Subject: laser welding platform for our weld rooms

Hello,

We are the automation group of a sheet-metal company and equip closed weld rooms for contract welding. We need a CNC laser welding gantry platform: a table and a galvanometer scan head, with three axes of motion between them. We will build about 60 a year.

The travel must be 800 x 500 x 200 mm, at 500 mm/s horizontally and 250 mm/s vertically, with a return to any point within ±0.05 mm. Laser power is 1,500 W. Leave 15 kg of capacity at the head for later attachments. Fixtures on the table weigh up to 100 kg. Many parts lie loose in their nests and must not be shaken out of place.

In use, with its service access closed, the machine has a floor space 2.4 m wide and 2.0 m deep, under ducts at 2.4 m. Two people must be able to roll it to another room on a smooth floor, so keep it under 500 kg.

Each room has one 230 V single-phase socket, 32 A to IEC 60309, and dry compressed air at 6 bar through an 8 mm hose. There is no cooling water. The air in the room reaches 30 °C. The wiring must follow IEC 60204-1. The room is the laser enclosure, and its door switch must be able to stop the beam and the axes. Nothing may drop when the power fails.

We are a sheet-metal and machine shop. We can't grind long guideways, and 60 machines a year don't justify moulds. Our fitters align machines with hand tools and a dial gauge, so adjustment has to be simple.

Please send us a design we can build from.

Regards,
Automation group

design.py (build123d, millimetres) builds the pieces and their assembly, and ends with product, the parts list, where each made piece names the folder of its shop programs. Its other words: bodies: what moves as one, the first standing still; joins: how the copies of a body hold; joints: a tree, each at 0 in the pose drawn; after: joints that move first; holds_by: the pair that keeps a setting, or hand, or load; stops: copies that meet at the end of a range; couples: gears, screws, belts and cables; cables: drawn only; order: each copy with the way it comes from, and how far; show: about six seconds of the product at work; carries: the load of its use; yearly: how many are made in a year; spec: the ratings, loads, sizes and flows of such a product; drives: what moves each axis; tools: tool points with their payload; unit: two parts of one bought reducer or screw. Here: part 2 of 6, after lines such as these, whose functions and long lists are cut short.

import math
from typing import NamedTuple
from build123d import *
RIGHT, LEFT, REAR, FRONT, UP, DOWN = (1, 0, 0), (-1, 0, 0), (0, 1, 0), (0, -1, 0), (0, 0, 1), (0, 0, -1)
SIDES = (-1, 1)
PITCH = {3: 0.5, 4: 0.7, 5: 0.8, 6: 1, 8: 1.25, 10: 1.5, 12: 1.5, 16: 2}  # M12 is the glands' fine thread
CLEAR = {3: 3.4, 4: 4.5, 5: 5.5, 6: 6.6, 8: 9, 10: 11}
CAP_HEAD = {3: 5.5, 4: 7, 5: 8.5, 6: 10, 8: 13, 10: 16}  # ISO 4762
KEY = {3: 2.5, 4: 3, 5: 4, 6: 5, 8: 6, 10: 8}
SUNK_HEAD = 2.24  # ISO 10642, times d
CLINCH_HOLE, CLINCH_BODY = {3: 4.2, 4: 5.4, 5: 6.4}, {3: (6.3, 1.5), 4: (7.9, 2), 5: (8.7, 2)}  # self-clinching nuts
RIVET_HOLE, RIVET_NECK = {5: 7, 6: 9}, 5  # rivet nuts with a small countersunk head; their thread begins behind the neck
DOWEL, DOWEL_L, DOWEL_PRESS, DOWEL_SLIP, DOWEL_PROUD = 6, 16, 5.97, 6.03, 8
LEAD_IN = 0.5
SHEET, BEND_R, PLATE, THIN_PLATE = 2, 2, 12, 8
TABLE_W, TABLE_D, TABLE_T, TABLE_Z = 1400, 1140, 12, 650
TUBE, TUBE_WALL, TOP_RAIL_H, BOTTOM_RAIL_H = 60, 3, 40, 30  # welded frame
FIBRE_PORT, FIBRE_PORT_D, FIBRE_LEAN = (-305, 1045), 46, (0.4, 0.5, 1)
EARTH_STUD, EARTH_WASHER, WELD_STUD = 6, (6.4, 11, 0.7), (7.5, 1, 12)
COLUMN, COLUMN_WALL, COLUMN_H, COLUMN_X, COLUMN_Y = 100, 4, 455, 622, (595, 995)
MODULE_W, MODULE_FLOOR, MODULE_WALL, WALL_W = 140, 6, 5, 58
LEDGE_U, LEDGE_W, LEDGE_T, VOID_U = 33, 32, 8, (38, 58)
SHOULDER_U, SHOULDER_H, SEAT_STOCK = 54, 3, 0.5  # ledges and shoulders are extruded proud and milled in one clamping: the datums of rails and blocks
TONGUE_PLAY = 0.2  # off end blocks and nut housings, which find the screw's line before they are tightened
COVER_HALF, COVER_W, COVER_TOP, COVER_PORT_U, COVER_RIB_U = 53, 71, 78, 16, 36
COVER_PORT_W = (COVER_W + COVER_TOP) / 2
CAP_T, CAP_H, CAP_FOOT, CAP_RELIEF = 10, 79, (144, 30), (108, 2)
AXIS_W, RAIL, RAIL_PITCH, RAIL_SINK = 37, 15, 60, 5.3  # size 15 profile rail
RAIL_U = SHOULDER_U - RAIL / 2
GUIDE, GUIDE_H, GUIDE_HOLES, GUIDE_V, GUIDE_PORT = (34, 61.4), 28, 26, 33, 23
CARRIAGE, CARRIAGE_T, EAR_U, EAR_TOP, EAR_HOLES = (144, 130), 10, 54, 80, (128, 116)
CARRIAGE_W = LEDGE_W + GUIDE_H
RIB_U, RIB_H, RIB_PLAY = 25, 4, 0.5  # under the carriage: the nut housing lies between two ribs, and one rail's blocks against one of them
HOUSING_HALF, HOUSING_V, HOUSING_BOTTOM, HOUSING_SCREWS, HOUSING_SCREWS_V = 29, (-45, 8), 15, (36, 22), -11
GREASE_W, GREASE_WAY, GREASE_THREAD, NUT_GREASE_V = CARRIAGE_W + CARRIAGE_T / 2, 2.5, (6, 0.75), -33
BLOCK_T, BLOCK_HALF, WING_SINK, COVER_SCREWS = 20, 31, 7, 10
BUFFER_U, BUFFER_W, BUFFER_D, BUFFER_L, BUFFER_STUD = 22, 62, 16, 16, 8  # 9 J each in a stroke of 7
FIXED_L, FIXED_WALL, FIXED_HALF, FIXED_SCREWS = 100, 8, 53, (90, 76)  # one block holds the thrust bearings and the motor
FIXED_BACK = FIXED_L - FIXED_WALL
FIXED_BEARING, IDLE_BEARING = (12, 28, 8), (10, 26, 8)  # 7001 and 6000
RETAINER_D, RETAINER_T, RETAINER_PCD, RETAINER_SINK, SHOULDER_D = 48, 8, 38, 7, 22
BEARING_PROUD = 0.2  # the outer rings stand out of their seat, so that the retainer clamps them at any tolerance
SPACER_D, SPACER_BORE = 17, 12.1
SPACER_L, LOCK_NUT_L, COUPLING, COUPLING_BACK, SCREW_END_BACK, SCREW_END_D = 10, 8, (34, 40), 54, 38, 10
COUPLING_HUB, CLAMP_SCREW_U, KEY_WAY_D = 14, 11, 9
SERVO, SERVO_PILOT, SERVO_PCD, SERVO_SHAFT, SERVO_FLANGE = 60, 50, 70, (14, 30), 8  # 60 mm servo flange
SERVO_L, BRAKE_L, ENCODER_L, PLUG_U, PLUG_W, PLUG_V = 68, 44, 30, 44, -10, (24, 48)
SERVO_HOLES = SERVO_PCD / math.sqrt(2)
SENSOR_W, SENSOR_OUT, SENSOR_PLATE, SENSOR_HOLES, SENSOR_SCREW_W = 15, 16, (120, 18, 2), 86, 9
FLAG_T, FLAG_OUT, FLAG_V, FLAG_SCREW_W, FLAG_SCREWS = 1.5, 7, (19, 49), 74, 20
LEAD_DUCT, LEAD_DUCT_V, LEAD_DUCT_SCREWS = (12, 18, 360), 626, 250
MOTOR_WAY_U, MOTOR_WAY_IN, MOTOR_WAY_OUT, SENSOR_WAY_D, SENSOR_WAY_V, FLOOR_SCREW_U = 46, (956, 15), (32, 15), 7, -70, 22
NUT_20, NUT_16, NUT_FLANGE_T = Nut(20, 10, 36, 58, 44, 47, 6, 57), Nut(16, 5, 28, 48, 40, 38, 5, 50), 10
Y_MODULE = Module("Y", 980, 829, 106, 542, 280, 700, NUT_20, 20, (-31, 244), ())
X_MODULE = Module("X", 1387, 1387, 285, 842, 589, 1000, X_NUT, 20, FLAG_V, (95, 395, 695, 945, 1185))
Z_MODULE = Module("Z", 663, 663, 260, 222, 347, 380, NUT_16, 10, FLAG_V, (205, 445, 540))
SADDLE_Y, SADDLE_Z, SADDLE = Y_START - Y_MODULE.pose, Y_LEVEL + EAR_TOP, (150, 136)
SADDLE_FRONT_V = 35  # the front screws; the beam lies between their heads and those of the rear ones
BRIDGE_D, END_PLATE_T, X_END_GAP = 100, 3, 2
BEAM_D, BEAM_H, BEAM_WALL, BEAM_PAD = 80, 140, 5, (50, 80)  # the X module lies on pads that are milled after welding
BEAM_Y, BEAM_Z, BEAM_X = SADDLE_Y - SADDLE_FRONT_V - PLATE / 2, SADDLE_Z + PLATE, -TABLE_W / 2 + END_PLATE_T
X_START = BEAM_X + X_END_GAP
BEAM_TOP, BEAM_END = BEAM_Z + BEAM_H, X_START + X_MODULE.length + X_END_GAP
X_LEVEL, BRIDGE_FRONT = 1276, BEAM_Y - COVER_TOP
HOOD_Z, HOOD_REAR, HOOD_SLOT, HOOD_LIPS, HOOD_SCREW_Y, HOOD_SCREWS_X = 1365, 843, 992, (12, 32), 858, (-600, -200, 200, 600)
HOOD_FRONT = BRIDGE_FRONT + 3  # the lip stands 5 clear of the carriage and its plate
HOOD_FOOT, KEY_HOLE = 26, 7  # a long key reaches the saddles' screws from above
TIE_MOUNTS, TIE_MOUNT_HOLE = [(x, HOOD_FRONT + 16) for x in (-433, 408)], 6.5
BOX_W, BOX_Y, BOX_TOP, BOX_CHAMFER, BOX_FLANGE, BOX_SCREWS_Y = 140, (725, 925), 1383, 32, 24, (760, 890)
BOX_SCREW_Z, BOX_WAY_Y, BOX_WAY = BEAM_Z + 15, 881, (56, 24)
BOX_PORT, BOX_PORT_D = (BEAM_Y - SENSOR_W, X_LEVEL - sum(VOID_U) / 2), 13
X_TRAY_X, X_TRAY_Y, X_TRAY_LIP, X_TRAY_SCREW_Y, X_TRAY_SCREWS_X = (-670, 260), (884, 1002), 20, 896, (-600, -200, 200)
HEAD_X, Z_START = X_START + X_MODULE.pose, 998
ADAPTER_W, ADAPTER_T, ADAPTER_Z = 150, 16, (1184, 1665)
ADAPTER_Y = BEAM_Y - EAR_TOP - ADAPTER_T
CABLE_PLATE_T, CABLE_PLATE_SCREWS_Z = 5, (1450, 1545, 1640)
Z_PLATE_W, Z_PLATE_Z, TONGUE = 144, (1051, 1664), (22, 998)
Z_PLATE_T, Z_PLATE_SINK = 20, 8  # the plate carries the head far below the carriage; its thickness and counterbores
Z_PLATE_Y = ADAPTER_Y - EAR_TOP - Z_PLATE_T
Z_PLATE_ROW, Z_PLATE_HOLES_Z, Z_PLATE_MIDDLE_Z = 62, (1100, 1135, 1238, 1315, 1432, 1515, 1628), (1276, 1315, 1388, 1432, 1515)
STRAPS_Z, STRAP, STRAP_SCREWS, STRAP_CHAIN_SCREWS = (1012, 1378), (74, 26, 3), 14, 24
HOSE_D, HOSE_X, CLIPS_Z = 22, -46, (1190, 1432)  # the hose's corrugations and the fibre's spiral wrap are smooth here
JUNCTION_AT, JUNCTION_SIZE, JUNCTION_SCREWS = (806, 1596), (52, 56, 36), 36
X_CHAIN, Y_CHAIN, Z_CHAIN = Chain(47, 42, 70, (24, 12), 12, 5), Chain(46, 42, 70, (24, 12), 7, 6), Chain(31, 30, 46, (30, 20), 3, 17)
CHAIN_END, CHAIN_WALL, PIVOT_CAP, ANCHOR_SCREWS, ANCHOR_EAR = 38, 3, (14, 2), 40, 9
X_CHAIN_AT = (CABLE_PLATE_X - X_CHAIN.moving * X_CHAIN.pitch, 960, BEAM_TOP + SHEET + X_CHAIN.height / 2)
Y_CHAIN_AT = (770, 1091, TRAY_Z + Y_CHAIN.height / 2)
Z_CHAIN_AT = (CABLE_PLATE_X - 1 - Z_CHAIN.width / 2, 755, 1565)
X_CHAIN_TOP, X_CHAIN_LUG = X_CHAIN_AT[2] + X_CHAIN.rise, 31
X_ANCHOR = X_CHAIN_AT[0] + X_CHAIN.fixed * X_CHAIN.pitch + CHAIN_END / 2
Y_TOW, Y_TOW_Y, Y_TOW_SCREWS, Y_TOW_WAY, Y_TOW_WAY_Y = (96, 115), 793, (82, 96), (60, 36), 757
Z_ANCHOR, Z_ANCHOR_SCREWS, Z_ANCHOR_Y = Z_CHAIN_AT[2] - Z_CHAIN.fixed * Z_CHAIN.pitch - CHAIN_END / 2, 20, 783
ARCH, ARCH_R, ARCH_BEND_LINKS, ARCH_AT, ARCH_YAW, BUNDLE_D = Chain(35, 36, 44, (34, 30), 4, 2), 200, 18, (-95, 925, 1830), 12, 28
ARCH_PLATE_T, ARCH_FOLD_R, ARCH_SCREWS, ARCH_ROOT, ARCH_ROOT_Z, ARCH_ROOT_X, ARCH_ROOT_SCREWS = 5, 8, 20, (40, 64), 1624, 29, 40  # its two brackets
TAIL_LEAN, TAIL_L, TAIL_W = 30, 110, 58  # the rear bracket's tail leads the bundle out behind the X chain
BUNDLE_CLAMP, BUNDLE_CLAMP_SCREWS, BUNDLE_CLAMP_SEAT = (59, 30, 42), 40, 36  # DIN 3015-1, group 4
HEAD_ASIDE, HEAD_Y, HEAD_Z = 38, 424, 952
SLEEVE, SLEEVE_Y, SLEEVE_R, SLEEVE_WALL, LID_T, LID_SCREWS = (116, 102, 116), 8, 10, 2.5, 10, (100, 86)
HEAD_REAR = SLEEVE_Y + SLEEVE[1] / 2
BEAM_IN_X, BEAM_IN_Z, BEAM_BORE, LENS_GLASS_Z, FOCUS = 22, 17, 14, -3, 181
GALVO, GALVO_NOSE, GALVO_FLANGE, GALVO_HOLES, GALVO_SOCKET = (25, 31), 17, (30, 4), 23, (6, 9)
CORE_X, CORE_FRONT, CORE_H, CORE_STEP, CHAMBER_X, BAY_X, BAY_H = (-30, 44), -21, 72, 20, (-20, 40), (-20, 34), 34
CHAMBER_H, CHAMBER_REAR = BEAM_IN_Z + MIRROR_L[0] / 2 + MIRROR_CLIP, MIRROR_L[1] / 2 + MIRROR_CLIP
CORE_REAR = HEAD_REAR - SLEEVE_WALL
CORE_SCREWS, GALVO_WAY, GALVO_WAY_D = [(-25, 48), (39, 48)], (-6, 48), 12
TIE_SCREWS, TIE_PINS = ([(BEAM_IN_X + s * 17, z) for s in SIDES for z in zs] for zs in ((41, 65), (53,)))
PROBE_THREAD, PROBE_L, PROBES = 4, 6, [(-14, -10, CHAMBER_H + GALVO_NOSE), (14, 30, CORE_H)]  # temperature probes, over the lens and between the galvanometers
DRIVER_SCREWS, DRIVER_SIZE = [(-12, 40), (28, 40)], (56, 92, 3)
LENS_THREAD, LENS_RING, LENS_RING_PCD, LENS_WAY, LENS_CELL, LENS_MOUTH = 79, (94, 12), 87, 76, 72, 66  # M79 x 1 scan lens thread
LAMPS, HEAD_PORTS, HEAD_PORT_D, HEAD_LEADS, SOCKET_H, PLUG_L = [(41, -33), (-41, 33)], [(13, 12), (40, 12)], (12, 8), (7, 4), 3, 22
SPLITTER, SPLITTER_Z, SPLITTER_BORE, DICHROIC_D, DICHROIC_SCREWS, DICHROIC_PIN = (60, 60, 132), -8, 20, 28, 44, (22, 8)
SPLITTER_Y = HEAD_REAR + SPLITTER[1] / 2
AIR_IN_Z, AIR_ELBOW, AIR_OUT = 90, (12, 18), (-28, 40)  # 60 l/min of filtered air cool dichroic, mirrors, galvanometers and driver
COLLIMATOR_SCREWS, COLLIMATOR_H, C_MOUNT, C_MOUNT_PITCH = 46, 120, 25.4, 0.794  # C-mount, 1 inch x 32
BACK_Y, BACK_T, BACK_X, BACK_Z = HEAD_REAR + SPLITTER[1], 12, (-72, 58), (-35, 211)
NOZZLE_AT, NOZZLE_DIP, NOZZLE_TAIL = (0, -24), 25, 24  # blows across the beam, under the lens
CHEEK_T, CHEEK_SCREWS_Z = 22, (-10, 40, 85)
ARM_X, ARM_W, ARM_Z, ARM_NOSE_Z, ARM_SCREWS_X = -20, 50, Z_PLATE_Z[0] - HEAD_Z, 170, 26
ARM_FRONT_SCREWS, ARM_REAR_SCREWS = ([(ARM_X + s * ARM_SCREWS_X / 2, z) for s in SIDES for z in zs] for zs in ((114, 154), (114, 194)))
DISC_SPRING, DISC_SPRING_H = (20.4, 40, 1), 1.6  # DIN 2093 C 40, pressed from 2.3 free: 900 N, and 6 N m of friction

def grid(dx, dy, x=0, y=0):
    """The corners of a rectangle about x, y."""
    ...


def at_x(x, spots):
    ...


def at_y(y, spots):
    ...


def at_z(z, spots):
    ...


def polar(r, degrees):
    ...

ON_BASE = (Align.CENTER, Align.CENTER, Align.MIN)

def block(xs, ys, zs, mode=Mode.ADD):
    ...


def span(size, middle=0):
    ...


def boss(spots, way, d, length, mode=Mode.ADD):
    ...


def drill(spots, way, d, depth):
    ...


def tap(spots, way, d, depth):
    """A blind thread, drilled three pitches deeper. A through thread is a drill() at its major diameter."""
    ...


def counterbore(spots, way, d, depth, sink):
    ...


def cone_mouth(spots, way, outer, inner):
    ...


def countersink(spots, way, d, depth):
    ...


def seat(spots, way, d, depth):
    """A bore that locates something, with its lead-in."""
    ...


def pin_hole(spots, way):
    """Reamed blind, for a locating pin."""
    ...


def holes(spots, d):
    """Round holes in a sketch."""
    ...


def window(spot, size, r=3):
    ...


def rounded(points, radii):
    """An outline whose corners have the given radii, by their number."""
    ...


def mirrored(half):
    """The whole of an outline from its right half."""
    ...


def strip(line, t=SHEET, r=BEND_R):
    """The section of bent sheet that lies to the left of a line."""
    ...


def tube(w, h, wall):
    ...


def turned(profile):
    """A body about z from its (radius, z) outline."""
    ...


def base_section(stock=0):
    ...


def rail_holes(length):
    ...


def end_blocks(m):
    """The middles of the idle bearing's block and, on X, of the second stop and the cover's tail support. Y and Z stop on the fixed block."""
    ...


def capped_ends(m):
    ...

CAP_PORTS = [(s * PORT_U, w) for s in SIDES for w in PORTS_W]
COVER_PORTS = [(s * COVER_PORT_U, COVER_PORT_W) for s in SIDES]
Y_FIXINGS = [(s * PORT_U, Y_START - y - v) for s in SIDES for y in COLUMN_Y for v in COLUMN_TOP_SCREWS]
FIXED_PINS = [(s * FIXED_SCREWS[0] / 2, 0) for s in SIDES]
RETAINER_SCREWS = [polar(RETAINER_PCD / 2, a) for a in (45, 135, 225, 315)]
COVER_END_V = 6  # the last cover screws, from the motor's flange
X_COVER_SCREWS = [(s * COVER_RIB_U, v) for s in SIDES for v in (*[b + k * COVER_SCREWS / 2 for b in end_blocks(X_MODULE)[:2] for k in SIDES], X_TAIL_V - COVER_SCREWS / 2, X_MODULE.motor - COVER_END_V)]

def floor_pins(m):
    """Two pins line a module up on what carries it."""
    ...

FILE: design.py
def module_base(m):
    fixed, side = m.motor - FIXED_L / 2, MODULE_W / 2
    with BuildPart() as part:
        extrude(Plane.XZ * base_section(), m.length, dir=REAR)
        drill([(s * RAIL_U, m.middle + v, LEDGE_W) for s in SIDES for v in rail_holes(m.rail)], DOWN, 4, LEDGE_T)
        drill([(s * RAIL_U, v, LEDGE_W) for s in SIDES for v in end_blocks(m)], DOWN, 5, LEDGE_T)
        drill(at_z(LEDGE_W, grid(*FIXED_SCREWS, 0, fixed)), DOWN, 6, LEDGE_T)
        drill([(u, fixed, LEDGE_W) for u, _ in FIXED_PINS], DOWN, DOWEL_PRESS, LEDGE_T)
        seat(at_z(0, floor_pins(m)), UP, DOWEL_SLIP, MODULE_FLOOR)
        tap([(side, k, SENSOR_SCREW_W) for v in m.sensors for k in span(SENSOR_HOLES, v)], LEFT, 3, 6)
        for v, way in capped_ends(m):
            tap(at_y(v, CAP_PORTS), way, 4, 12)
        if m.name == "X":
            drill([(side, v + SENSOR_WAY_V, SENSOR_W) for v in m.sensors], LEFT, SENSOR_WAY_D, side - VOID_U[1])
        if m.floor_screws:
            drill([(s * FLOOR_SCREW_U, v, MODULE_FLOOR) for s in SIDES for v in m.floor_screws], DOWN, CLEAR[6], MODULE_FLOOR)
        else:
            tap(at_z(0, Y_FIXINGS), UP, 6, 14)
            tap([(side, v, SENSOR_SCREW_W) for v in span(LEAD_DUCT_SCREWS, LEAD_DUCT_V)], LEFT, 3, 6)
            drill([(MOTOR_WAY_U, MOTOR_WAY_IN[0], LEDGE_W)], DOWN, MOTOR_WAY_IN[1], LEDGE_T + 2)
            drill([(sum(VOID_U) / 2, MOTOR_WAY_OUT[0], 0)], UP, MOTOR_WAY_OUT[1], MODULE_WALL)
    return part.part


def make_y_base():
    return module_base(Y_MODULE)


def make_x_base():
    return module_base(X_MODULE)


def make_z_base():
    return module_base(Z_MODULE)


def cover_section():
    skin = COVER_TOP - 3
    ribs = [p for u in (COVER_PORT_U, COVER_RIB_U) for p in ((u - 4.5, skin), (u - 3.5, COVER_W), (u + 3.5, COVER_W), (u + 4.5, skin))]
    half = [*ribs, (COVER_HALF - 4, skin), (COVER_HALF - 3, COVER_W), (COVER_HALF, COVER_W), (COVER_HALF, COVER_TOP - 2), (COVER_HALF - 2, COVER_TOP)]
    return rounded(mirrored(half), {})


def module_cover(m):
    with BuildPart() as part:
        extrude(Plane.XZ * cover_section(), m.length, dir=REAR)
        for v, way in capped_ends(m):
            tap(at_y(v, COVER_PORTS), way, 3, 9)
        if m.name == "X":
            drill(at_z(COVER_TOP, X_COVER_SCREWS), DOWN, CLEAR[3], COVER_TOP - COVER_W)
    return part.part


def make_y_cover():
    return module_cover(Y_MODULE)


def make_x_cover():
    return module_cover(X_MODULE)


def make_z_cover():
    return module_cover(Z_MODULE)


def cap(with_motor):
    """Its inner face is z = 0; y is the module's w."""
    foot, foot_h, (relief, relief_h) = CAP_FOOT[0] / 2, CAP_FOOT[1], CAP_RELIEF
    outline = mirrored([(relief / 2 - 3 * relief_h, relief_h), (relief / 2, 0), (foot, 0), (foot, foot_h), (MODULE_W / 2, foot_h + 4), (MODULE_W / 2, CAP_H)])
    with BuildPart() as part:
        with BuildSketch():
            add(rounded(outline, {i: r for n, r in {0: 7, 2: 4, 4: 7, 5: 12}.items() for i in (n, len(outline) - 1 - n)}))
            if with_motor:
                window((0, AXIS_W), (SERVO + 2, SERVO + 2), 5)
        extrude(amount=CAP_T)
        counterbore(at_z(CAP_T, CAP_PORTS), DOWN, 4, CAP_T, CAP_T - 6)
        counterbore(at_z(CAP_T, COVER_PORTS), DOWN, 3, CAP_T, CAP_T - 6)
    return part.part


def make_end_cap():
    return cap(False)


def make_motor_cap():
    return cap(True)


def make_end_block():
    """Stands on the ledges between their shoulders, about its middle."""
    foot, wing, face = MODULE_FLOOR + 1, SHOULDER_U - TONGUE_PLAY / 2, BLOCK_T / 2
    outline = mirrored([(BLOCK_HALF, foot), (BLOCK_HALF, LEDGE_W), (wing - LEAD_IN, LEDGE_W), (wing, LEDGE_W + LEAD_IN), (wing, COVER_W)])
    with BuildPart() as part:
        extrude(Plane.XZ * rounded(outline, {}), face, both=True)
        drill([(s * BLOCK_HALF, -face, LEDGE_W) for s in SIDES], REAR, 7, BLOCK_T)  # corner reliefs
        seat([(0, face, AXIS_W)], FRONT, IDLE_BEARING[1], BLOCK_T)
        counterbore([(s * RAIL_U, 0, COVER_W) for s in SIDES], DOWN, 5, COVER_W - LEDGE_W, WING_SINK)
        drill([(s * BUFFER_U, face, BUFFER_W) for s in SIDES], FRONT, 5, BLOCK_T)
        tap([(s * COVER_RIB_U, v, COVER_W) for s in SIDES for v in span(COVER_SCREWS)], DOWN, 3, 7)
    return part.part


def make_fixed_block():
    """Stands on the ledges, about its middle. The motor's pilot and the thrust bearings' seat are one bore from +y."""
    front, back = span(FIXED_L)
    shoulder, wing_h = front + FIXED_WALL, COVER_W - LEDGE_W
    floor, coupling = shoulder + 2 * FIXED_BEARING[2] - BEARING_PROUD, back - COUPLING_BACK
    keys = [(0, shoulder + 2 * FIXED_BEARING[2] + SPACER_L + LOCK_NUT_L / 2), (CLAMP_SCREW_U, coupling + COUPLING_HUB / 2), (CLAMP_SCREW_U, coupling + COUPLING[1] - COUPLING_HUB / 2)]
    with BuildPart() as part:
        block(span(2 * FIXED_HALF), (front, back), (LEDGE_W, COVER_W))
        block(span(2 * BLOCK_HALF), (front, back), (MODULE_FLOOR + 1, LEDGE_W))
        seat([(0, back, AXIS_W)], FRONT, SERVO_PILOT, back - floor)
        seat([(0, floor, AXIS_W)], FRONT, FIXED_BEARING[1], floor - shoulder)
        drill([(0, shoulder, AXIS_W)], FRONT, SHOULDER_D, FIXED_WALL)
        tap(at_y(back, grid(SERVO_HOLES, SERVO_HOLES, 0, AXIS_W)), FRONT, 5, 10)
        counterbore([(u, front, AXIS_W + w) for u, w in RETAINER_SCREWS], REAR, 4, floor - front, RETAINER_SINK)
        tap([(s * BUFFER_U, front, BUFFER_W) for s in SIDES], REAR, 5, BUFFER_STUD + 2)
        counterbore(at_z(COVER_W, grid(*FIXED_SCREWS)), DOWN, 6, wing_h, WING_SINK)
        seat(at_z(LEDGE_W, FIXED_PINS), UP, DOWEL_SLIP, wing_h)
        drill(at_z(COVER_W, keys), DOWN, KEY_WAY_D, COVER_W - AXIS_W)  # for the keys of lock nut and coupling
        tap([(s * COVER_RIB_U, back - COVER_END_V, COVER_W) for s in SIDES], DOWN, 3, 7)
    return part.part


def make_bearing_retainer():
    with BuildPart() as part:
        Cylinder(RETAINER_D / 2, RETAINER_T, align=ON_BASE)
        drill([(0, 0, 0)], UP, SHOULDER_D, RETAINER_T)
        drill(at_z(0, RETAINER_SCREWS), UP, 4, RETAINER_T)
    return part.part


def make_bearing_spacer():
    with BuildPart() as part:
        Cylinder(SPACER_D / 2, SPACER_L, align=ON_BASE)
        drill([(0, 0, 0)], UP, SPACER_BORE, SPACER_L)
    return part.part


GUIDES_AT = grid(2 * RAIL_U, 2 * GUIDE_V)
GUIDE_SCREWS = [spot for guide in GUIDES_AT for spot in grid(GUIDE_HOLES, GUIDE_HOLES, *guide)]
GUIDE_SCREW_W, HOUSING_SCREW_W = CARRIAGE_W + 5, CARRIAGE_W + 4.5
DOWELS = [(s * EAR_HOLES[0] / 2, 0) for s in SIDES]
SADDLE_SCREWS = [(u, v) for u, _ in DOWELS for v in (-EAR_HOLES[1] / 2, SADDLE_FRONT_V)]  # behind the beam, and in the gap in front of it
GALLERIES = {NUT_GREASE_V: [0], **{s * (GUIDE_V - GUIDE_PORT): span(2 * RAIL_U) for s in SIDES}}  # across the carriage at v, with a nipple in each end, to the nut or two blocks at u
FLAG_HOLES = span(FLAG_SCREWS, sum(FLAG_V) / 2)


def make_carriage():
    w, length = CARRIAGE
    guides = RAIL_U - GUIDE[0] / 2
    with BuildPart() as part:
        block(span(w), span(length), (CARRIAGE_W, EAR_TOP))
        block(span(2 * EAR_U), span(length), (CARRIAGE_W + CARRIAGE_T, EAR_TOP), Mode.SUBTRACT)
        for rib in ((RIB_U, guides), (-RIB_U, RIB_PLAY - guides)):
            block(rib, span(length), (CARRIAGE_W - RIB_H, CARRIAGE_W))
        counterbore(at_z(EAR_TOP, GUIDE_SCREWS), DOWN, 4, EAR_TOP - CARRIAGE_W, EAR_TOP - GUIDE_SCREW_W)
        counterbore(at_z(EAR_TOP, grid(*HOUSING_SCREWS, 0, HOUSING_SCREWS_V)), DOWN, 5, EAR_TOP - CARRIAGE_W, EAR_TOP - HOUSING_SCREW_W)
        tap(at_z(EAR_TOP, sorted({*grid(*EAR_HOLES), *SADDLE_SCREWS})), DOWN, 6, 13)
        drill(at_z(EAR_TOP, DOWELS), DOWN, DOWEL_PRESS, EAR_TOP - CARRIAGE_W)
        tap([(w / 2, v, FLAG_SCREW_W) for v in FLAG_HOLES], LEFT, 3, 6)
        for v, ports in GALLERIES.items():
            drill([(w / 2, v, GREASE_W)], LEFT, GREASE_THREAD[0] - GREASE_THREAD[1], w)
            for s in SIDES:
                drill([(s * w / 2, v, GREASE_W)], (-s, 0, 0), GREASE_THREAD[0], 7)
            drill([(u, v, CARRIAGE_W) for u in ports], UP, GREASE_WAY, GREASE_W - CARRIAGE_W)
    return part.part


def nut_bolts(nut):
    return [polar(nut.circle / 2, a) for a in (-45, 0, 45, 135, 180, 225)]


def nut_housing(nut):
    tongue = RIB_U - TONGUE_PLAY / 2
    outline = mirrored([(HOUSING_HALF, HOUSING_BOTTOM), (HOUSING_HALF, AXIS_W + 6), (tongue, CARRIAGE_W - 2 * RIB_H), (tongue, CARRIAGE_W - LEAD_IN), (tongue - LEAD_IN, CARRIAGE_W)])
    with BuildPart() as part:
        extrude(Plane.XZ.offset(-HOUSING_V[0]) * rounded(outline, {2: 9, 7: 9}), HOUSING_V[1] - HOUSING_V[0], dir=REAR)
        seat([(0, HOUSING_V[0], AXIS_W)], REAR, nut.body, HOUSING_V[1] - HOUSING_V[0])
        tap([(u, HOUSING_V[0], AXIS_W + w) for u, w in nut_bolts(nut)], REAR, nut.bolt, 12)
        tap(at_z(CARRIAGE_W, grid(*HOUSING_SCREWS, 0, HOUSING_SCREWS_V)), DOWN, 5, 9)
        drill([(0, NUT_GREASE_V, CARRIAGE_W)], DOWN, GREASE_WAY, CARRIAGE_W - AXIS_W)
    return part.part


def make_nut_housing_20():
    return nut_housing(NUT_20)


def make_nut_housing_16():
    return nut_housing(NUT_16)


def sensor_flag(blade):
    """Against the carriage's side at x = 0; its blade runs through the sensors' slots."""
    lip, step, edge = 52, 36, 24
    with BuildPart() as part:
        section = strip([(0, lip), (0, step + FLAG_OUT), (FLAG_OUT, step), (FLAG_OUT, edge)], FLAG_T, FLAG_T)
        extrude(Plane.XZ.offset(-blade[0]) * section, blade[1] - blade[0], dir=REAR)
        block((0, FLAG_T), FLAG_V, (lip, EAR_TOP - 1))
        drill([(0, v, FLAG_SCREW_W) for v in FLAG_HOLES], RIGHT, CLEAR[3], FLAG_T)
    return part.part


def make_sensor_flag():
    return sensor_flag(FLAG_V)


def make_y_sensor_flag():
    """The long blade trips the front sensor while the whole scan field is still over the table"""
    return sensor_flag(Y_MODULE.blade)


# ================================================================ bridge
def make_bridge_beam():
    with BuildPart() as part:
        extrude(Plane(origin=(BEAM_X, BEAM_Y + PLATE + BEAM_D / 2, BEAM_Z + BEAM_H / 2), x_dir=REAR, z_dir=RIGHT) * tube(BEAM_D, BEAM_H, BEAM_WALL), BEAM_END - BEAM_X)
        drill([*[(x, HOOD_SCREW_Y, BEAM_TOP) for x in HOOD_SCREWS_X], *[(x, X_TRAY_SCREW_Y, BEAM_TOP) for x in X_TRAY_SCREWS_X]], DOWN, 5, BEAM_WALL)
    return part.part


def make_beam_pad():
    with BuildPart() as part:
        with BuildSketch():
            RectangleRounded(*BEAM_PAD, 4)
            holes([(0, s * FLOOR_SCREW_U) for s in SIDES], 6)
            holes([(0, 0)], DOWEL_PRESS)
        extrude(amount=PLATE)
    return part.part


def make_saddle():
    """Lies as its carriage does."""
    with BuildPart() as part:
        with BuildSketch():
            RectangleRounded(*SADDLE, 4)
            holes(SADDLE_SCREWS, CLEAR[6])
        extrude(amount=PLATE)
        seat(at_z(0, DOWELS), UP, DOWEL_SLIP, PLATE)
    return part.part


def make_bridge_end_plate():
    with BuildPart() as part:
        with BuildSketch():
            with Locations((BRIDGE_FRONT, BEAM_Z)):
                RectangleRounded(BEAM_Y + BRIDGE_D - BRIDGE_FRONT, HOOD_Z - BEAM_Z, 3, align=Align.MIN)
        extrude(amount=END_PLATE_T)
    return part.part


SADDLE_KEYS = [(s * COLUMN_X - u, SADDLE_Y - v) for s in SIDES for u, v in SADDLE_SCREWS]
X_ANCHOR_SCREWS = [(X_ANCHOR, y) for y in span(ANCHOR_SCREWS, X_CHAIN_AT[1])]


def make_bridge_tray():
    top = BEAM_TOP + SHEET
    with BuildPart() as part:
        section = strip([(X_TRAY_Y[1], top - X_TRAY_LIP), (X_TRAY_Y[1], top), (X_TRAY_Y[0], top)])
        extrude(Plane.YZ.offset(X_TRAY_X[0]) * section, X_TRAY_X[1] - X_TRAY_X[0], dir=RIGHT)
        drill([(x, X_TRAY_SCREW_Y, top) for x in X_TRAY_SCREWS_X], DOWN, CLEAR[5], SHEET)
        drill([(x, y, top) for x, y in SADDLE_KEYS if y > X_TRAY_Y[0] and X_TRAY_X[0] < x < X_TRAY_X[1]], DOWN, KEY_HOLE, SHEET)
        drill(at_z(top, X_ANCHOR_SCREWS), DOWN, CLINCH_HOLE[5], SHEET)
    return part.part


def make_bridge_hood():
    with BuildPart() as part:
        foot = BEAM_TOP + SHEET
        section = strip([(HOOD_REAR + HOOD_FOOT, foot), (HOOD_REAR, foot), (HOOD_REAR, HOOD_Z), (HOOD_FRONT, HOOD_Z), (HOOD_FRONT, HOOD_Z - HOOD_LIPS[1])])
        extrude(Plane.YZ.offset(BEAM_X + 1) * section, BEAM_END - BEAM_X - 2, dir=RIGHT)
        block(span(HOOD_SLOT, X_START + X_MODULE.middle), (HOOD_FRONT, HOOD_FRONT + SHEET), (HOOD_Z - HOOD_LIPS[1], HOOD_Z - HOOD_LIPS[0]), Mode.SUBTRACT)
        drill([(x, HOOD_SCREW_Y, foot) for x in HOOD_SCREWS_X], DOWN, CLEAR[5], SHEET)
        drill([(x, y, HOOD_Z) for x, y in SADDLE_KEYS if y < HOOD_REAR], DOWN, KEY_HOLE, SHEET)
        drill(at_z(HOOD_Z, TIE_MOUNTS), DOWN, TIE_MOUNT_HOLE, SHEET)
    return part.part


BOX_LINE = [(BOX_Y[1], BEAM_Z), (BOX_Y[1], BOX_TOP), (BOX_Y[0] + BOX_CHAMFER, BOX_TOP), (BOX_Y[0], BOX_TOP - BOX_CHAMFER), (BOX_Y[0], BEAM_Z)]
BOX_END = BEAM_END + BOX_W - SHEET


def make_housing_base():
    """The motor housing's inner wall and floor, on the beam's right end."""
    gap = SHEET + 0.5
    front, rear, top = BOX_Y[0] + gap, BOX_Y[1] - gap, BOX_TOP - gap
    with BuildPart() as part:
        section = strip([(BEAM_END, top), (BEAM_END, BEAM_Z), (BOX_END, BEAM_Z), (BOX_END, BEAM_Z + BOX_FLANGE)])
        extrude(Plane.XZ.offset(-front) * section, rear - front, dir=REAR)
        with BuildSketch(Plane.YZ.offset(BEAM_END)):
            Polygon((front, top - BOX_CHAMFER), (front + BOX_CHAMFER, top), (front, top), align=None)
            Polygon((rear, top - 2), (rear - 2, top), (rear, top), align=None)
            with Locations((BEAM_Y - AXIS_W, X_LEVEL)):
                RectangleRounded(SERVO + 6, SERVO + 6, 2)
            with Locations((BEAM_Y - COVER_PORT_W, X_LEVEL)):  # the X cover slides out here
                RectangleRounded(COVER_TOP - COVER_W + 4, 2 * COVER_HALF + 4, 2)
            with Locations((BOX_WAY_Y, X_CHAIN_AT[2])):
                SlotOverall(*BOX_WAY)
            with Locations(BOX_PORT):
                Circle(BOX_PORT_D / 2)
        extrude(amount=SHEET, mode=Mode.SUBTRACT)
        with BuildSketch(Plane.XY.offset(BEAM_Z)):
            with Locations((Y_CHAIN_AT[0], Y_TOW_WAY_Y)):
                RectangleRounded(*Y_TOW_WAY, 6)
        extrude(amount=SHEET, mode=Mode.SUBTRACT)
        drill(at_z(BEAM_Z, grid(*Y_TOW_SCREWS, Y_CHAIN_AT[0], Y_TOW_Y)), UP, CLEAR[5], SHEET)
        drill([(BOX_END, y, BOX_SCREW_Z) for y in BOX_SCREWS_Y], LEFT, CLINCH_HOLE[4], SHEET)
    return part.part


def make_housing_wrap():
    with BuildPart() as part:
        extrude(Plane.YZ.offset(BEAM_END) * strip(BOX_LINE), BOX_W - SHEET, dir=RIGHT)
    return part.part


def make_housing_end():
    with BuildPart() as part:
        with BuildSketch():
            add(rounded(BOX_LINE, {i: BEND_R + SHEET for i in (1, 2, 3)}))
            holes([(y, BOX_SCREW_Z) for y in BOX_SCREWS_Y], CLEAR[4])
        extrude(amount=SHEET)
    return part.part


# ================================================================ X carriage and Z slide; these plates lie with their rear face on z = 0, y upward
Z_CARRIAGE = Z_START + Z_MODULE.pose

ARCH_FRAME = Pos(ARCH_AT) * Rot(0, 0, -ARCH_YAW) * Plane((0, 0, 0), FRONT, LEFT).location  # from the foot of the bend: x forward, y up, z to the left
ARCH_ENDS = [-links * ARCH.pitch - CHAIN_END / 2 for links in (ARCH.fixed, ARCH.moving)]  # the middles of its end brackets, below the bend
TAIL_FRAME = Pos(-ARCH_R, ARCH_ENDS[0] - CHAIN_END / 2) * Rot(0, 0, -TAIL_LEAN) * Pos(ARCH_R, -TAIL_L)  # in the arch's frame: the bundle in the tail's clamp, y up along it


def arch_root(end):
    """Where the outside of an arch bracket's web meets the adapter's back (end 0) or the Z plate's face (end 1); both webs lie on the chain's right."""
    y, aside, yaw = (ADAPTER_Y + ADAPTER_T, Z_PLATE_Y)[end], ARCH.width / 2 + (ARCH_PLATE_T, 0)[end], math.radians(ARCH_YAW)
    return Pos(ARCH_AT[0] + (y - ARCH_AT[1]) * math.tan(yaw) + aside / math.cos(yaw), y, ARCH_ROOT_Z) * Rot(0, 0, 180 * end)


def arch_root_holes(end):
    """On the adapter or the Z plate."""
    x = (arch_root(end) * Pos(-ARCH_ROOT_X, 0)).position.X - HEAD_X
    return [(x, z) for z in span(ARCH_ROOT_SCREWS, ARCH_ROOT_Z)]


def arch_bracket(end):
    """The foot lies on y = 0, and the web leans toward +x."""
    (foot, high), t, start = ARCH_ROOT, ARCH_PLATE_T, ARCH_FOLD_R + 2 * ARCH_PLATE_T
    lean = polar(1, 90 - ARCH_YAW)
    web = Plane((0, 0, 0), (*lean, 0), (lean[1], -lean[0], 0))
    reach, rise, _ = web.to_local_coords((arch_root(end).inverse() * ARCH_FRAME * Pos(2 * ARCH_R * end, ARCH_ENDS[end])).position)
    (near, far), (low, top) = span(ARCH.height - 8, reach), span(CHAIN_END, rise)
    with BuildPart() as part:
        extrude(strip([(-foot, 0), (0, 0), polar(start, 90 - ARCH_YAW)], t, ARCH_FOLD_R), high / 2, both=True)
        with BuildSketch(web) as outline:
            Polygon((start, -high / 2), (start + t, -high / 2), (far, low), (far, top), (near, top), (start + t, high / 2), (start, high / 2), align=None)
            if end == 0:
                on_tail = lambda x, y: tuple(web.to_local_coords((arch_root(end).inverse() * ARCH_FRAME * TAIL_FRAME * Pos(x, y)).position))[:2]
                tip = [on_tail(s * TAIL_W / 2, -BUNDLE_CLAMP[1] / 2) for s in (1, -1)]
                add(rounded([(far, top), (near, top), (far - TAIL_W, low), *tip], {3: 4, 4: 4}))
                fillet(outline.vertices().sort_by_distance((far - TAIL_W, low))[0], 2 * t)
                holes([on_tail(x, 0) for x in span(BUNDLE_CLAMP_SCREWS)], CLEAR[6])
            holes([(reach, z) for z in span(ARCH_SCREWS, rise)], CLEAR[5])
        extrude(amount=-t)
        drill([(-ARCH_ROOT_X, 0, z) for z in span(ARCH_ROOT_SCREWS)], REAR, CLEAR[5], t)
    return part.part


def make_arch_bracket():
    return arch_bracket(0)


def make_arch_mast():
    return arch_bracket(1)


def make_adapter_plate():
    with BuildPart() as part:
        block(span(ADAPTER_W), ADAPTER_Z, (0, ADAPTER_T))
        counterbore(at_z(ADAPTER_T, grid(*EAR_HOLES[::-1], 0, X_LEVEL)), DOWN, 6, ADAPTER_T, 7)
        seat([(0, X_LEVEL + u, 0) for u, _ in DOWELS], UP, DOWEL_SLIP, ADAPTER_T)
        drill([(s * FLOOR_SCREW_U, Z_START + v, ADAPTER_T) for s in SIDES for v in Z_MODULE.floor_screws], DOWN, 6, ADAPTER_T)
        drill([(u, Z_START + v, ADAPTER_T) for u, v in floor_pins(Z_MODULE)], DOWN, DOWEL_PRESS, ADAPTER_T)
        drill(at_z(ADAPTER_T, arch_root_holes(0)), DOWN, 5, ADAPTER_T)
        tap([(-ADAPTER_W / 2, z, ADAPTER_T / 2) for z in CABLE_PLATE_SCREWS_Z], RIGHT, 4, 13)
    return part.part


def make_cable_plate():
    """Carries the X chain's moving end, the Z chain's fixed end and the junction box; drawn in y and z."""
    low, nose, rear = Z_ANCHOR - 22, X_CHAIN_AT[1] + 16, JUNCTION_AT[0] + JUNCTION_SIZE[0] / 2 + 3
    under, over = span(2 * X_CHAIN_LUG + 18, X_CHAIN_TOP)
    throat, (jaw, brow) = X_CHAIN_AT[1] - X_CHAIN.width / 2 - 5, span(X_CHAIN.height + 2, X_CHAIN_TOP)
    outline = [(ADAPTER_Y, low), (Z_ANCHOR_Y + 12, low), (Z_ANCHOR_Y + 12, under), (nose, under), (nose, jaw), (throat, jaw), (throat, brow), (nose, brow), (nose, over), (rear, over), (rear, ADAPTER_Z[1]), (ADAPTER_Y, ADAPTER_Z[1])]
    with BuildPart() as part:
        with BuildSketch():
            add(rounded(outline, {i: 4 for i in range(1, 11)}))
            holes([(X_CHAIN_AT[1], z) for z in span(2 * X_CHAIN_LUG, X_CHAIN_TOP)], CLEAR[5])
            holes([*[(Z_ANCHOR_Y, z) for z in span(Z_ANCHOR_SCREWS, Z_ANCHOR)], *[(JUNCTION_AT[0], z) for z in span(JUNCTION_SCREWS, JUNCTION_AT[1])]], CLEAR[4])
        extrude(amount=CABLE_PLATE_T)
        countersink([(ADAPTER_Y + ADAPTER_T / 2, z, 0) for z in CABLE_PLATE_SCREWS_Z], UP, 4, CABLE_PLATE_T)
    return part.part


STRAP_HOLES = [(-Z_PLATE_ROW, z) for middle in STRAPS_Z for z in span(STRAP_SCREWS, middle)]
CLIP_HOLES = [(HOSE_X + 20, z) for z in CLIPS_Z]


def make_z_plate():
    half, (low, top), (tongue_w, tongue_z) = Z_PLATE_W / 2, Z_PLATE_Z, TONGUE
    outline = [(-half, tongue_z), (tongue_w - half, tongue_z), (tongue_w - half, low), (half, low), (half, top), (-half, top)]
    with BuildPart() as part:
        extrude(rounded(outline, {2: 9}), Z_PLATE_T, dir=UP)  # a round inside corner
        counterbore(at_z(Z_PLATE_T, grid(*EAR_HOLES, 0, Z_CARRIAGE)), DOWN, 6, Z_PLATE_T, Z_PLATE_SINK)
        seat([(u, Z_CARRIAGE, 0) for u, _ in DOWELS], UP, DOWEL_SLIP, Z_PLATE_T)
        tap(at_z(Z_PLATE_T, [*[(s * Z_PLATE_ROW, z) for s in SIDES for z in Z_PLATE_HOLES_Z], *[(0, z) for z in Z_PLATE_MIDDLE_Z], *arch_root_holes(1)]), DOWN, 5, 13)
        tap(at_z(Z_PLATE_T, STRAP_HOLES + CLIP_HOLES), DOWN, 4, 11)
        countersink([(HEAD_ASIDE + x, HEAD_Z + z, 0) for x, z in ARM_REAR_SCREWS], UP, 6, Z_PLATE_T)
    return part.part


def make_chain_strap():
    """From the row of holes in the Z plate, leftward across the Z chain."""
    long, high, t = STRAP
    with BuildPart() as part:
        with BuildSketch():
            with Locations((9 - long / 2, 0)):
                RectangleRounded(long, high, 3)
            holes([(0, y) for y in span(STRAP_SCREWS)] + [(x, 0) for x in span(STRAP_CHAIN_SCREWS, Z_CHAIN_AT[0] - HEAD_X + Z_PLATE_ROW)], CLEAR[4])
        extrude(amount=t)
    return part.part


# ================================================================ scan head
ARM_Y = (BACK_Y + BACK_T, Z_PLATE_Y - HEAD_Y)
CHEEK_SCREWS = [(BACK_X[0] + CHEEK_T / 2, z) for z in CHEEK_SCREWS_Z]
LID_HOLES = grid(*LID_SCREWS, 0, SLEEVE_Y)
RING_SCREWS = [polar(LENS_RING_PCD / 2, a) for a in (45, 135, 225, 315)]
GALVO_SCREWS, GALVO_PIN = [(s * GALVO_HOLES / 2, s * GALVO_HOLES / 2) for s in SIDES], (GALVO_HOLES / 2, -GALVO_HOLES / 2)
# Each galvanometer's frame stands on its nose, with the shaft along -z and the socket toward -x.
GALVO_FRAMES = [Plane((BEAM_IN_X, 0, CHAMBER_H), RIGHT, UP), Plane((0, CHAMBER_REAR, BEAM_IN_Z), DOWN, REAR)]


def make_head_arm():
    with BuildPart() as part:
        with BuildSketch(Plane.YZ.offset(ARM_X)):
            Polygon((ARM_Y[0], ARM_Z), (ARM_Y[1], ARM_Z), (ARM_Y[1], BACK_Z[1]), (ARM_Y[1] - 30, BACK_Z[1]), (ARM_Y[0], ARM_NOSE_Z), align=None)
        extrude(amount=ARM_W / 2, both=True)
        tap(at_y(ARM_Y[0], ARM_FRONT_SCREWS), REAR, 6, 16)
        tap(at_y(ARM_Y[1], ARM_REAR_SCREWS), FRONT, 6, 16)
    return part.part


def make_back_plate():
    with BuildPart() as part:
        with BuildSketch(Plane.XZ.offset(-BACK_Y)):
            Polygon((BACK_X[0], BACK_Z[0]), (BACK_X[1], BACK_Z[0]), (BACK_X[1], 140), (-24, BACK_Z[1]), (BACK_X[0], BACK_Z[1]), align=None)
        extrude(amount=-BACK_T)
        counterbore(at_y(BACK_Y, ARM_FRONT_SCREWS), REAR, 6, BACK_T, 6.5)
        drill(at_y(BACK_Y, TIE_SCREWS + CHEEK_SCREWS), REAR, CLEAR[5], BACK_T)
        drill([(BEAM_IN_X, BACK_Y, BEAM_IN_Z)], REAR, C_MOUNT, BACK_T)
        drill(at_y(BACK_Y, [NOZZLE_AT]), REAR, 8, BACK_T)
    return part.part


def make_head_cheek():
    ledge, nose = 68, HEAD_REAR + 3
    outline = [(BACK_Y, BACK_Z[0]), (BACK_Y, BACK_Z[1]), (BACK_Y - 8, BACK_Z[1]), (nose + 20, ledge), (nose, ledge), (nose, BACK_Z[0])]
    with BuildPart() as part:
        extrude(Plane.YZ.offset(BACK_X[0]) * rounded(outline, {3: 9}), CHEEK_T, dir=RIGHT)
        tap(at_y(BACK_Y, CHEEK_SCREWS), FRONT, 5, 11)
    return part.part


def make_splitter_block():
    w, d, h = SPLITTER
    top = SPLITTER_Z + h
    with BuildPart() as part:
        block(span(w, BEAM_IN_X), (HEAD_REAR, BACK_Y), (SPLITTER_Z, top))
        drill([(BEAM_IN_X, HEAD_REAR, BEAM_IN_Z)], REAR, BEAM_BORE, d)
        seat([(BEAM_IN_X, SPLITTER_Y, top)], DOWN, SPLITTER_BORE, 8)
        drill([(BEAM_IN_X, SPLITTER_Y, top)], DOWN, SPLITTER_BORE - 2, top - BEAM_IN_Z)
        seat([(BEAM_IN_X + w / 2, SPLITTER_Y, BEAM_IN_Z)], LEFT, DICHROIC_D, w - 10)
        drill(at_y(HEAD_REAR, TIE_SCREWS), REAR, CLEAR[5], d)
        tap(at_z(top, grid(COLLIMATOR_SCREWS, COLLIMATOR_SCREWS, BEAM_IN_X, SPLITTER_Y)), DOWN, 4, 10)
        tap([(BEAM_IN_X + w / 2, y, BEAM_IN_Z) for y in span(DICHROIC_SCREWS, SPLITTER_Y)], LEFT, 3, 7)
        pin_hole([(BEAM_IN_X + w / 2, SPLITTER_Y + DICHROIC_PIN[0], BEAM_IN_Z + DICHROIC_PIN[1])], LEFT)
        drill(at_y(HEAD_REAR, TIE_PINS), REAR, DOWEL_PRESS, d)
        drill([(BEAM_IN_X - w / 2, SPLITTER_Y, AIR_IN_Z)], RIGHT, 5, 8)
        drill([(BEAM_IN_X - w / 2, SPLITTER_Y, AIR_IN_Z)], RIGHT, 5 - PITCH[5], w / 2)
    return part.part


def make_scanner_block():
    deck, bay = CHAMBER_H + GALVO_NOSE, CHAMBER_REAR + GALVO_NOSE
    with BuildPart() as part:
        block(CORE_X, (CORE_FRONT, CORE_REAR), (0, deck))
        block(CORE_X, (CORE_STEP, CORE_REAR), (deck, CORE_H))
        for (left, right), y, side, high in ((CHAMBER_X, CHAMBER_REAR, Align.MAX, CHAMBER_H), (BAY_X, bay, Align.MIN, BAY_H)):  # open to the front, and to the rear
            with BuildSketch():
                with Locations((left, y)):
                    RectangleRounded(right - left, CORE_H, 4.5, align=(Align.MIN, side))
            extrude(amount=high, mode=Mode.SUBTRACT)
        for frame in GALVO_FRAMES:
            on_flange = lambda spots: [frame.from_local_coords((x, y, GALVO_NOSE)) for x, y in spots]
            seat(on_flange([(0, 0)]), -frame.z_dir, GALVO[0], GALVO_NOSE)
            tap(on_flange(GALVO_SCREWS), -frame.z_dir, 3, 8)
            pin_hole(on_flange([GALVO_PIN]), -frame.z_dir)
        drill([(BEAM_IN_X, bay, BEAM_IN_Z)], FRONT, BEAM_BORE, GALVO_NOSE)
        drill([(*GALVO_WAY, CORE_H)], DOWN, GALVO_WAY_D, CORE_H - BAY_H)
        tap(at_y(CORE_REAR, TIE_SCREWS), FRONT, 5, 17)
        seat(at_y(CORE_REAR, TIE_PINS), FRONT, DOWEL_SLIP, CORE_REAR - CORE_STEP)
        tap(at_z(0, CORE_SCREWS), UP, 4, 8)
        tap(at_x(CORE_X[0], DRIVER_SCREWS), RIGHT, 3, 6)
        tap(PROBES, DOWN, PROBE_THREAD, PROBE_L + 2)
    return part.part


def sleeve_section():
    w, d, _ = SLEEVE
    with BuildSketch() as section:
        with Locations((0, SLEEVE_Y)):
            RectangleRounded(w, d, SLEEVE_R)
        with BuildSketch(mode=Mode.SUBTRACT):
            with Locations((0, SLEEVE_Y)):
                Rectangle(w - 2 * SLEEVE_WALL, d - 2 * SLEEVE_WALL)
            with Locations(*grid(LID_SCREWS[0] + 10, LID_SCREWS[1] + 10, 0, SLEEVE_Y)):  # screw ports in the corners
                RectangleRounded(20, 20, 5, mode=Mode.SUBTRACT)
    return section.sketch


def make_head_sleeve():
    with BuildPart() as part:
        extrude(sleeve_section(), SLEEVE[2])
        tap(at_z(0, LID_HOLES), UP, 4, 12)
        tap(at_z(SLEEVE[2], LID_HOLES), DOWN, 4, 12)
        drill([(BEAM_IN_X, HEAD_REAR, BEAM_IN_Z)], FRONT, BEAM_BORE, SLEEVE_WALL)
        drill(at_y(HEAD_REAR, TIE_SCREWS), FRONT, CLEAR[5], SLEEVE_WALL)
        drill(at_y(HEAD_REAR, TIE_PINS), FRONT, CLEAR[DOWEL], SLEEVE_WALL)
    return part.part


def lid():
    with BuildSketch() as outline:
        with Locations((0, SLEEVE_Y)):
            RectangleRounded(*SLEEVE[:2], SLEEVE_R)
    return outline.sketch


def make_head_top():
    with BuildPart() as part:
        extrude(lid(), LID_T)
        counterbore(at_z(LID_T, LID_HOLES), DOWN, 4, LID_T, 4)
        for spot, d in zip(at_z(LID_T, HEAD_PORTS), HEAD_PORT_D):
            drill([spot], DOWN, d, LID_T)
        drill([(*AIR_OUT, LID_T)], DOWN, 8, LID_T)
    return part.part


def make_head_bottom():
    with BuildPart() as part:
        extrude(lid(), -LID_T)
        counterbore(at_z(-LID_T, LID_HOLES), UP, 4, LID_T, 4)
        drill([(0, 0, 0)], DOWN, LENS_WAY, LID_T)
        drill(at_z(0, LAMPS), DOWN, 6, LID_T)
        countersink(at_z(-LID_T, CORE_SCREWS), UP, 4, LID_T)
        countersink(at_z(0, RING_SCREWS), DOWN, 3, LID_T)
    return part.part


def make_lens_ring():
    d, h = LENS_RING
    with BuildPart() as part:
        Cylinder(d / 2, h, align=ON_BASE)
        drill([(0, 0, 0)], UP, LENS_THREAD, h)
        tap(at_z(h, RING_SCREWS), DOWN, 3, 7)
    return part.part


# ================================================================ standard parts, along z
def key_socket(d, top, depth):
    with BuildSketch(Plane.XY.offset(top)) as socket:
        RegularPolygon(d / 2, 6, major_radius=False)
    extrude(socket.sketch, -depth, mode=Mode.SUBTRACT)


def make_cap_screw(d, length):
    with BuildPart() as part:
        boss([(0, 0, -length)], UP, d, length)
        boss([(0, 0, 0)], UP, CAP_HEAD[d], d)
        key_socket(KEY[d], d, 0.55 * d)
    return part.part


def make_button_screw(d, length):
    with BuildPart() as part:
        turned([(0, -length), (d / 2, -length), (d / 2, 0), (0.95 * d, 0), (0.95 * d, 0.1 * d), (0.75 * d, 0.35 * d), (0.42 * d, 0.55 * d), (0, 0.55 * d)])
        key_socket(0.62 * d, 0.55 * d, 0.33 * d)
    return part.part


def make_countersunk_screw(d, length):
    head = SUNK_HEAD * d / 2
    with BuildPart() as part:
        turned([(0, -length), (d / 2, -length), (d / 2, d / 2 - head), (head, 0), (0, 0)])
        key_socket(0.62 * d, 0, 0.38 * d)
    return part.part


def make_dowel():
    with BuildPart() as part:
        Cylinder(DOWEL / 2, DOWEL_L, align=ON_BASE)
        chamfer(part.edges().filter_by(GeomType.CIRCLE), 0.6)
    return part.part


def make_diamond_pin():
    """The second pin of a pair: its upper half is relieved along x, toward the first."""
    r = DOWEL / 2
    with BuildPart() as part:
        add(make_dowel())
        with BuildSketch(Plane.XY.offset(DOWEL_L)):
            Circle(DOWEL)
            Polygon(*mirrored([(0.7, -r), (r - 0.8, 0), (0.7, r)]), align=None, mode=Mode.SUBTRACT)
        extrude(amount=-DOWEL_PROUD, mode=Mode.SUBTRACT)
    return part.part


def make_grease_nipple():
    """Flush type, DIN 3405 A."""
    with BuildPart() as part:
        add(make_nut(2, 7, 3))
        boss([(0, 0, 0)], DOWN, GREASE_THREAD[0], 5)
        drill([(0, 0, 0)], DOWN, 2, 5)
        cone_mouth([(0, 0, 3)], DOWN, 5, 2)
    return part.part


def make_tie_mount():
    """Pushed into a sheet whose face is z = 0."""
    r = TIE_MOUNT_HOLE / 2
    with BuildPart() as part:
        block(span(16), span(10), (0, 7))
        block(span(6), span(10), (2, 4), Mode.SUBTRACT)
        turned([(1.5, 0), (r, 0), (r, -SHEET), (r + 0.5, -SHEET), (r - 1, -SHEET - 4), (1.5, -SHEET - 4)])
    return part.part


def make_ring(bore, d, h):
    """Washers, spacers, bearing rings, and pins without a bore."""
    with BuildPart() as part:
        Cylinder(d / 2, h, align=ON_BASE)
        if bore:
            drill([(0, 0, 0)], UP, bore, h)
    return part.part


def make_nut(d, flats, h):
    with BuildPart() as part:
        with BuildSketch():
            RegularPolygon(flats / 2, 6, major_radius=False)
            holes([(0, 0)], d)
        extrude(amount=h)
    return part.part


def make_weld_stud():
    flange_d, flange_h, long = WELD_STUD
    with BuildPart() as part:
        boss([(0, 0, 0)], UP, flange_d, flange_h)
        boss([(0, 0, 0)], UP, EARTH_STUD, long)
    return part.part


def make_toothed_washer(bore, d, h):
    with BuildPart() as part:
        with BuildSketch():
            Circle(d / 2)
            holes([(0, 0)], bore)
            with PolarLocations(d / 2, 12):
                Rectangle(2, 0.8, mode=Mode.SUBTRACT)
        extrude(amount=h)
    return part.part


def make_clinch_nut(d):
    body, h = CLINCH_BODY[d]
    with BuildPart() as part:
        turned([(d / 2, -0.9), (CLINCH_HOLE[d] / 2, -0.9), (CLINCH_HOLE[d] / 2, 0), (body / 2, 0), (body / 2, h), (d / 2, h)])
    return part.part


def make_rivet_nut(d):
    """As set, with its neck upset behind the wall, whose outer face is z = 0."""
    r, bore, end = RIVET_HOLE[d] / 2, CLEAR[d] / 2, -RIVET_NECK - d - 1
    bulge = [(r, -TUBE_WALL), (r + 1.2, -TUBE_WALL), (r + 1.2, -RIVET_NECK), (r, -RIVET_NECK)]
    with BuildPart() as part:
        turned([(bore, 0), (r + LEAD_IN, 0), (r, -LEAD_IN), *bulge, (r, end), (d / 2, end), (d / 2, -RIVET_NECK), (bore, -RIVET_NECK)])
    return part.part


def make_inner_ring(bore, _, h):
    return make_ring(bore, bore + 5.1, h)


def make_outer_ring(bore, d, h):
    with BuildPart() as part:
        add(make_ring(bore + 5.2, d, h))
        drill([(0, 0, 0)], UP, d - 5, 0.3)
        drill([(0, 0, h)], DOWN, d - 5, 0.3)
    return part.part


def make_disc_spring():
    bore, d, t = DISC_SPRING
    with BuildPart() as part:
        turned([(bore / 2, 0), (d / 2, DISC_SPRING_H - t), (d / 2, DISC_SPRING_H), (bore / 2, t)])
    return part.part


def make_e_clip():
    with BuildPart() as part:
        with BuildSketch():
            Circle(8)
            holes([(0, 0)], 8)
            with Locations((5, 0)):
                Rectangle(10, 7, mode=Mode.SUBTRACT)
        extrude(amount=1)
    return part.part


def make_gland(d, bore):
    """Cable glands and bulkheads: the thread points to -z."""
    with BuildPart() as part:
        extrude(make_nut(bore, d + 3, 1).faces().sort_by(Axis.Z)[0], 3.5, dir=UP)
        turned([(bore / 2, -8), (d / 2, -8), (d / 2, 5.5), (d / 2 + 2.4, 5.5), (d / 2 + 2.4, 16), (d / 2, 22), (bore / 2, 22)])
    return part.part


def make_grommet(hole, bore, t, lip, barb=2):
    with BuildPart() as part:
        turned([(bore / 2, -t - 2), (hole / 2 + barb, -t - 2), (hole / 2 + barb, -t), (hole / 2, -t), (hole / 2, 0), (hole / 2 + lip, 0), (hole / 2 + 0.75 * lip, lip / 2), (bore / 2, lip / 2)])
    return part.part


def make_fibre_grommet():
    """Split, and a grip on the bundle, which leans through it."""
    with BuildPart() as part:
        add(make_grommet(FIBRE_PORT_D, 2, TABLE_T, 8))
        drill([Vector(0, 0, -TABLE_T / 2) - Vector(FIBRE_LEAN) * 20], FIBRE_LEAN, BUNDLE_D, 50)
    return part.part


def make_oval_grommet():
    long, wide = BOX_WAY
    with BuildPart() as part:
        for z, lip, h in ((-SHEET - 2, 4, 2), (-SHEET, 0, SHEET), (0, 4, 2)):
            with BuildSketch(Plane.XY.offset(z)):
                SlotOverall(long + lip, wide + lip)
                SlotOverall(long - 4, wide - 4, mode=Mode.SUBTRACT)
            extrude(amount=h)
    return part.part


# ================================================================ bought: guides, screws and motors
RAIL_GROOVE_W = LEDGE_W + 9


def rail_section(play):
    half = RAIL / 2 + play
    return rounded(mirrored([(half, LEDGE_W), (half, RAIL_GROOVE_W - 3), (half - 2, RAIL_GROOVE_W - 1), (half - 2, RAIL_GROOVE_W + 1), (half, RAIL_GROOVE_W + 3), (half, LEDGE_W + RAIL + play)]), {})


def make_rail(length):
    with BuildPart() as part:
        extrude(Plane.XZ * rail_section(0), length / 2, both=True)
        spots = [(0, v, LEDGE_W + RAIL) for v in rail_holes(length)]
        drill(spots, DOWN, CLEAR[4], RAIL)
        drill(spots, DOWN, 7.5, RAIL_SINK)
    return part.part


def make_guide_block():
    w, length = GUIDE
    with BuildPart() as part:
        block(span(w), span(40), (LEDGE_W + 4.3, CARRIAGE_W))
        block(span(w - 1), span(length), (LEDGE_W + 4.3, CARRIAGE_W - 1))
        extrude(Plane.XZ * rail_section(0.03), length, both=True, mode=Mode.SUBTRACT)
        drill(at_z(CARRIAGE_W, grid(GUIDE_HOLES, GUIDE_HOLES)), DOWN, 4, 7)
        boss([(0, s * GUIDE_PORT, CARRIAGE_W) for s in SIDES], DOWN, 6, 1)  # the top grease ports, on their seals
        drill([(0, s * GUIDE_PORT, CARRIAGE_W) for s in SIDES], DOWN, 2, 5)
    return part.part


def screw_places(m):
    """Along a module: the idle bearing's outer face, and the fixed bearings' shoulder."""
    return m.stops[0] - BLOCK_T, m.motor - FIXED_BACK


def make_ball_screw(m):
    """Along z, with machined ends; its ball track is left undrawn."""
    idle, fixed = screw_places(m)
    r, small, large, end, tip = m.nut.screw / 2, IDLE_BEARING[0] / 2, FIXED_BEARING[0] / 2, SCREW_END_D / 2, m.motor - SCREW_END_BACK
    shoulder, thread_end = idle + IDLE_BEARING[2], m.motor - COUPLING_BACK - 2
    with BuildPart() as part:
        turned([(0, idle - 4), (small - LEAD_IN, idle - 4), (small, idle - 3.5), (small, idle - 1.05), (4, idle - 1.05), (4, idle), (small, idle), (small, shoulder), (7, shoulder), (7, shoulder + 2), (r, shoulder + 4),
                (r, fixed - 10), (7.8, fixed - 8), (7.8, fixed), (large, fixed), (large, thread_end), (end, thread_end), (end, tip - LEAD_IN), (end - LEAD_IN, tip), (0, tip)])
    return part.part


def make_ball_nut(nut):
    with BuildPart() as part:
        with BuildSketch():
            Circle(nut.flange / 2)
            Rectangle(nut.flange, nut.flats, mode=Mode.INTERSECT)
            holes(nut_bolts(nut), CLEAR[nut.bolt])
        extrude(amount=-NUT_FLANGE_T)
        boss([(0, 0, 0)], UP, nut.body - 0.04, nut.length - NUT_FLANGE_T)
        drill([(0, 0, -NUT_FLANGE_T)], UP, nut.screw + 0.06, nut.length)
        drill([(0, 0, NUT_GREASE_V - HOUSING_V[0])], FRONT, GREASE_WAY, nut.body)
    return part.part


def make_lock_nut():
    """Its set screw presses a brass pad on the thread."""
    with BuildPart() as part:
        with BuildSketch():
            Rectangle(19, 19)
            Circle(12, mode=Mode.INTERSECT)
            holes([(0, 0)], FIXED_BEARING[0])
        extrude(amount=LOCK_NUT_L)
        drill([(*polar(12, 45), LOCK_NUT_L / 2)], (-1, -1, 0), 3, 1.5)
    return part.part


def make_coupling():
    (d, length), hub = COUPLING, COUPLING_HUB
    with BuildPart() as part:
        Cylinder(d / 2, length, align=ON_BASE)
        for z in (hub, length - hub - 3):  # the two disc packs
            add(make_ring(d - 6, d, 3).moved(Pos(0, 0, z)), mode=Mode.SUBTRACT)
        drill([(0, 0, 0)], UP, SCREW_END_D, length)
        drill([(0, 0, length)], DOWN, SERVO_SHAFT[0], length / 2)
        block((0, d), span(1), (0, hub), Mode.SUBTRACT)
        block((0, d), span(1), (length - hub, length), Mode.SUBTRACT)
    return part.part


def servo_section(size):
    with BuildSketch() as section:
        Rectangle(size, size)
        with Locations(*grid(SERVO_HOLES + 10, SERVO_HOLES + 10)):
            RectangleRounded(20, 20, 5, mode=Mode.SUBTRACT)
    return section.sketch


def make_servo_stator():
    """The flange's face is z = 0; the shaft points to -z."""
    with BuildPart() as part:
        with BuildSketch():
            RectangleRounded(SERVO, SERVO, 4)
            holes(grid(SERVO_HOLES, SERVO_HOLES), CLEAR[5])
        extrude(amount=SERVO_FLANGE)
        extrude(servo_section(SERVO), SERVO_L)
        boss([(0, 0, 0)], DOWN, SERVO_PILOT - 0.04, 3)
        block((SERVO / 2, PLUG_U + 6), span(18, PLUG_W), PLUG_V)
        drill([(0, 0, -3)], UP, SERVO_SHAFT[0] + 0.06, SERVO_L + 3)
        drill([(0, 0, 14)], UP, 31, 44)
    return part.part
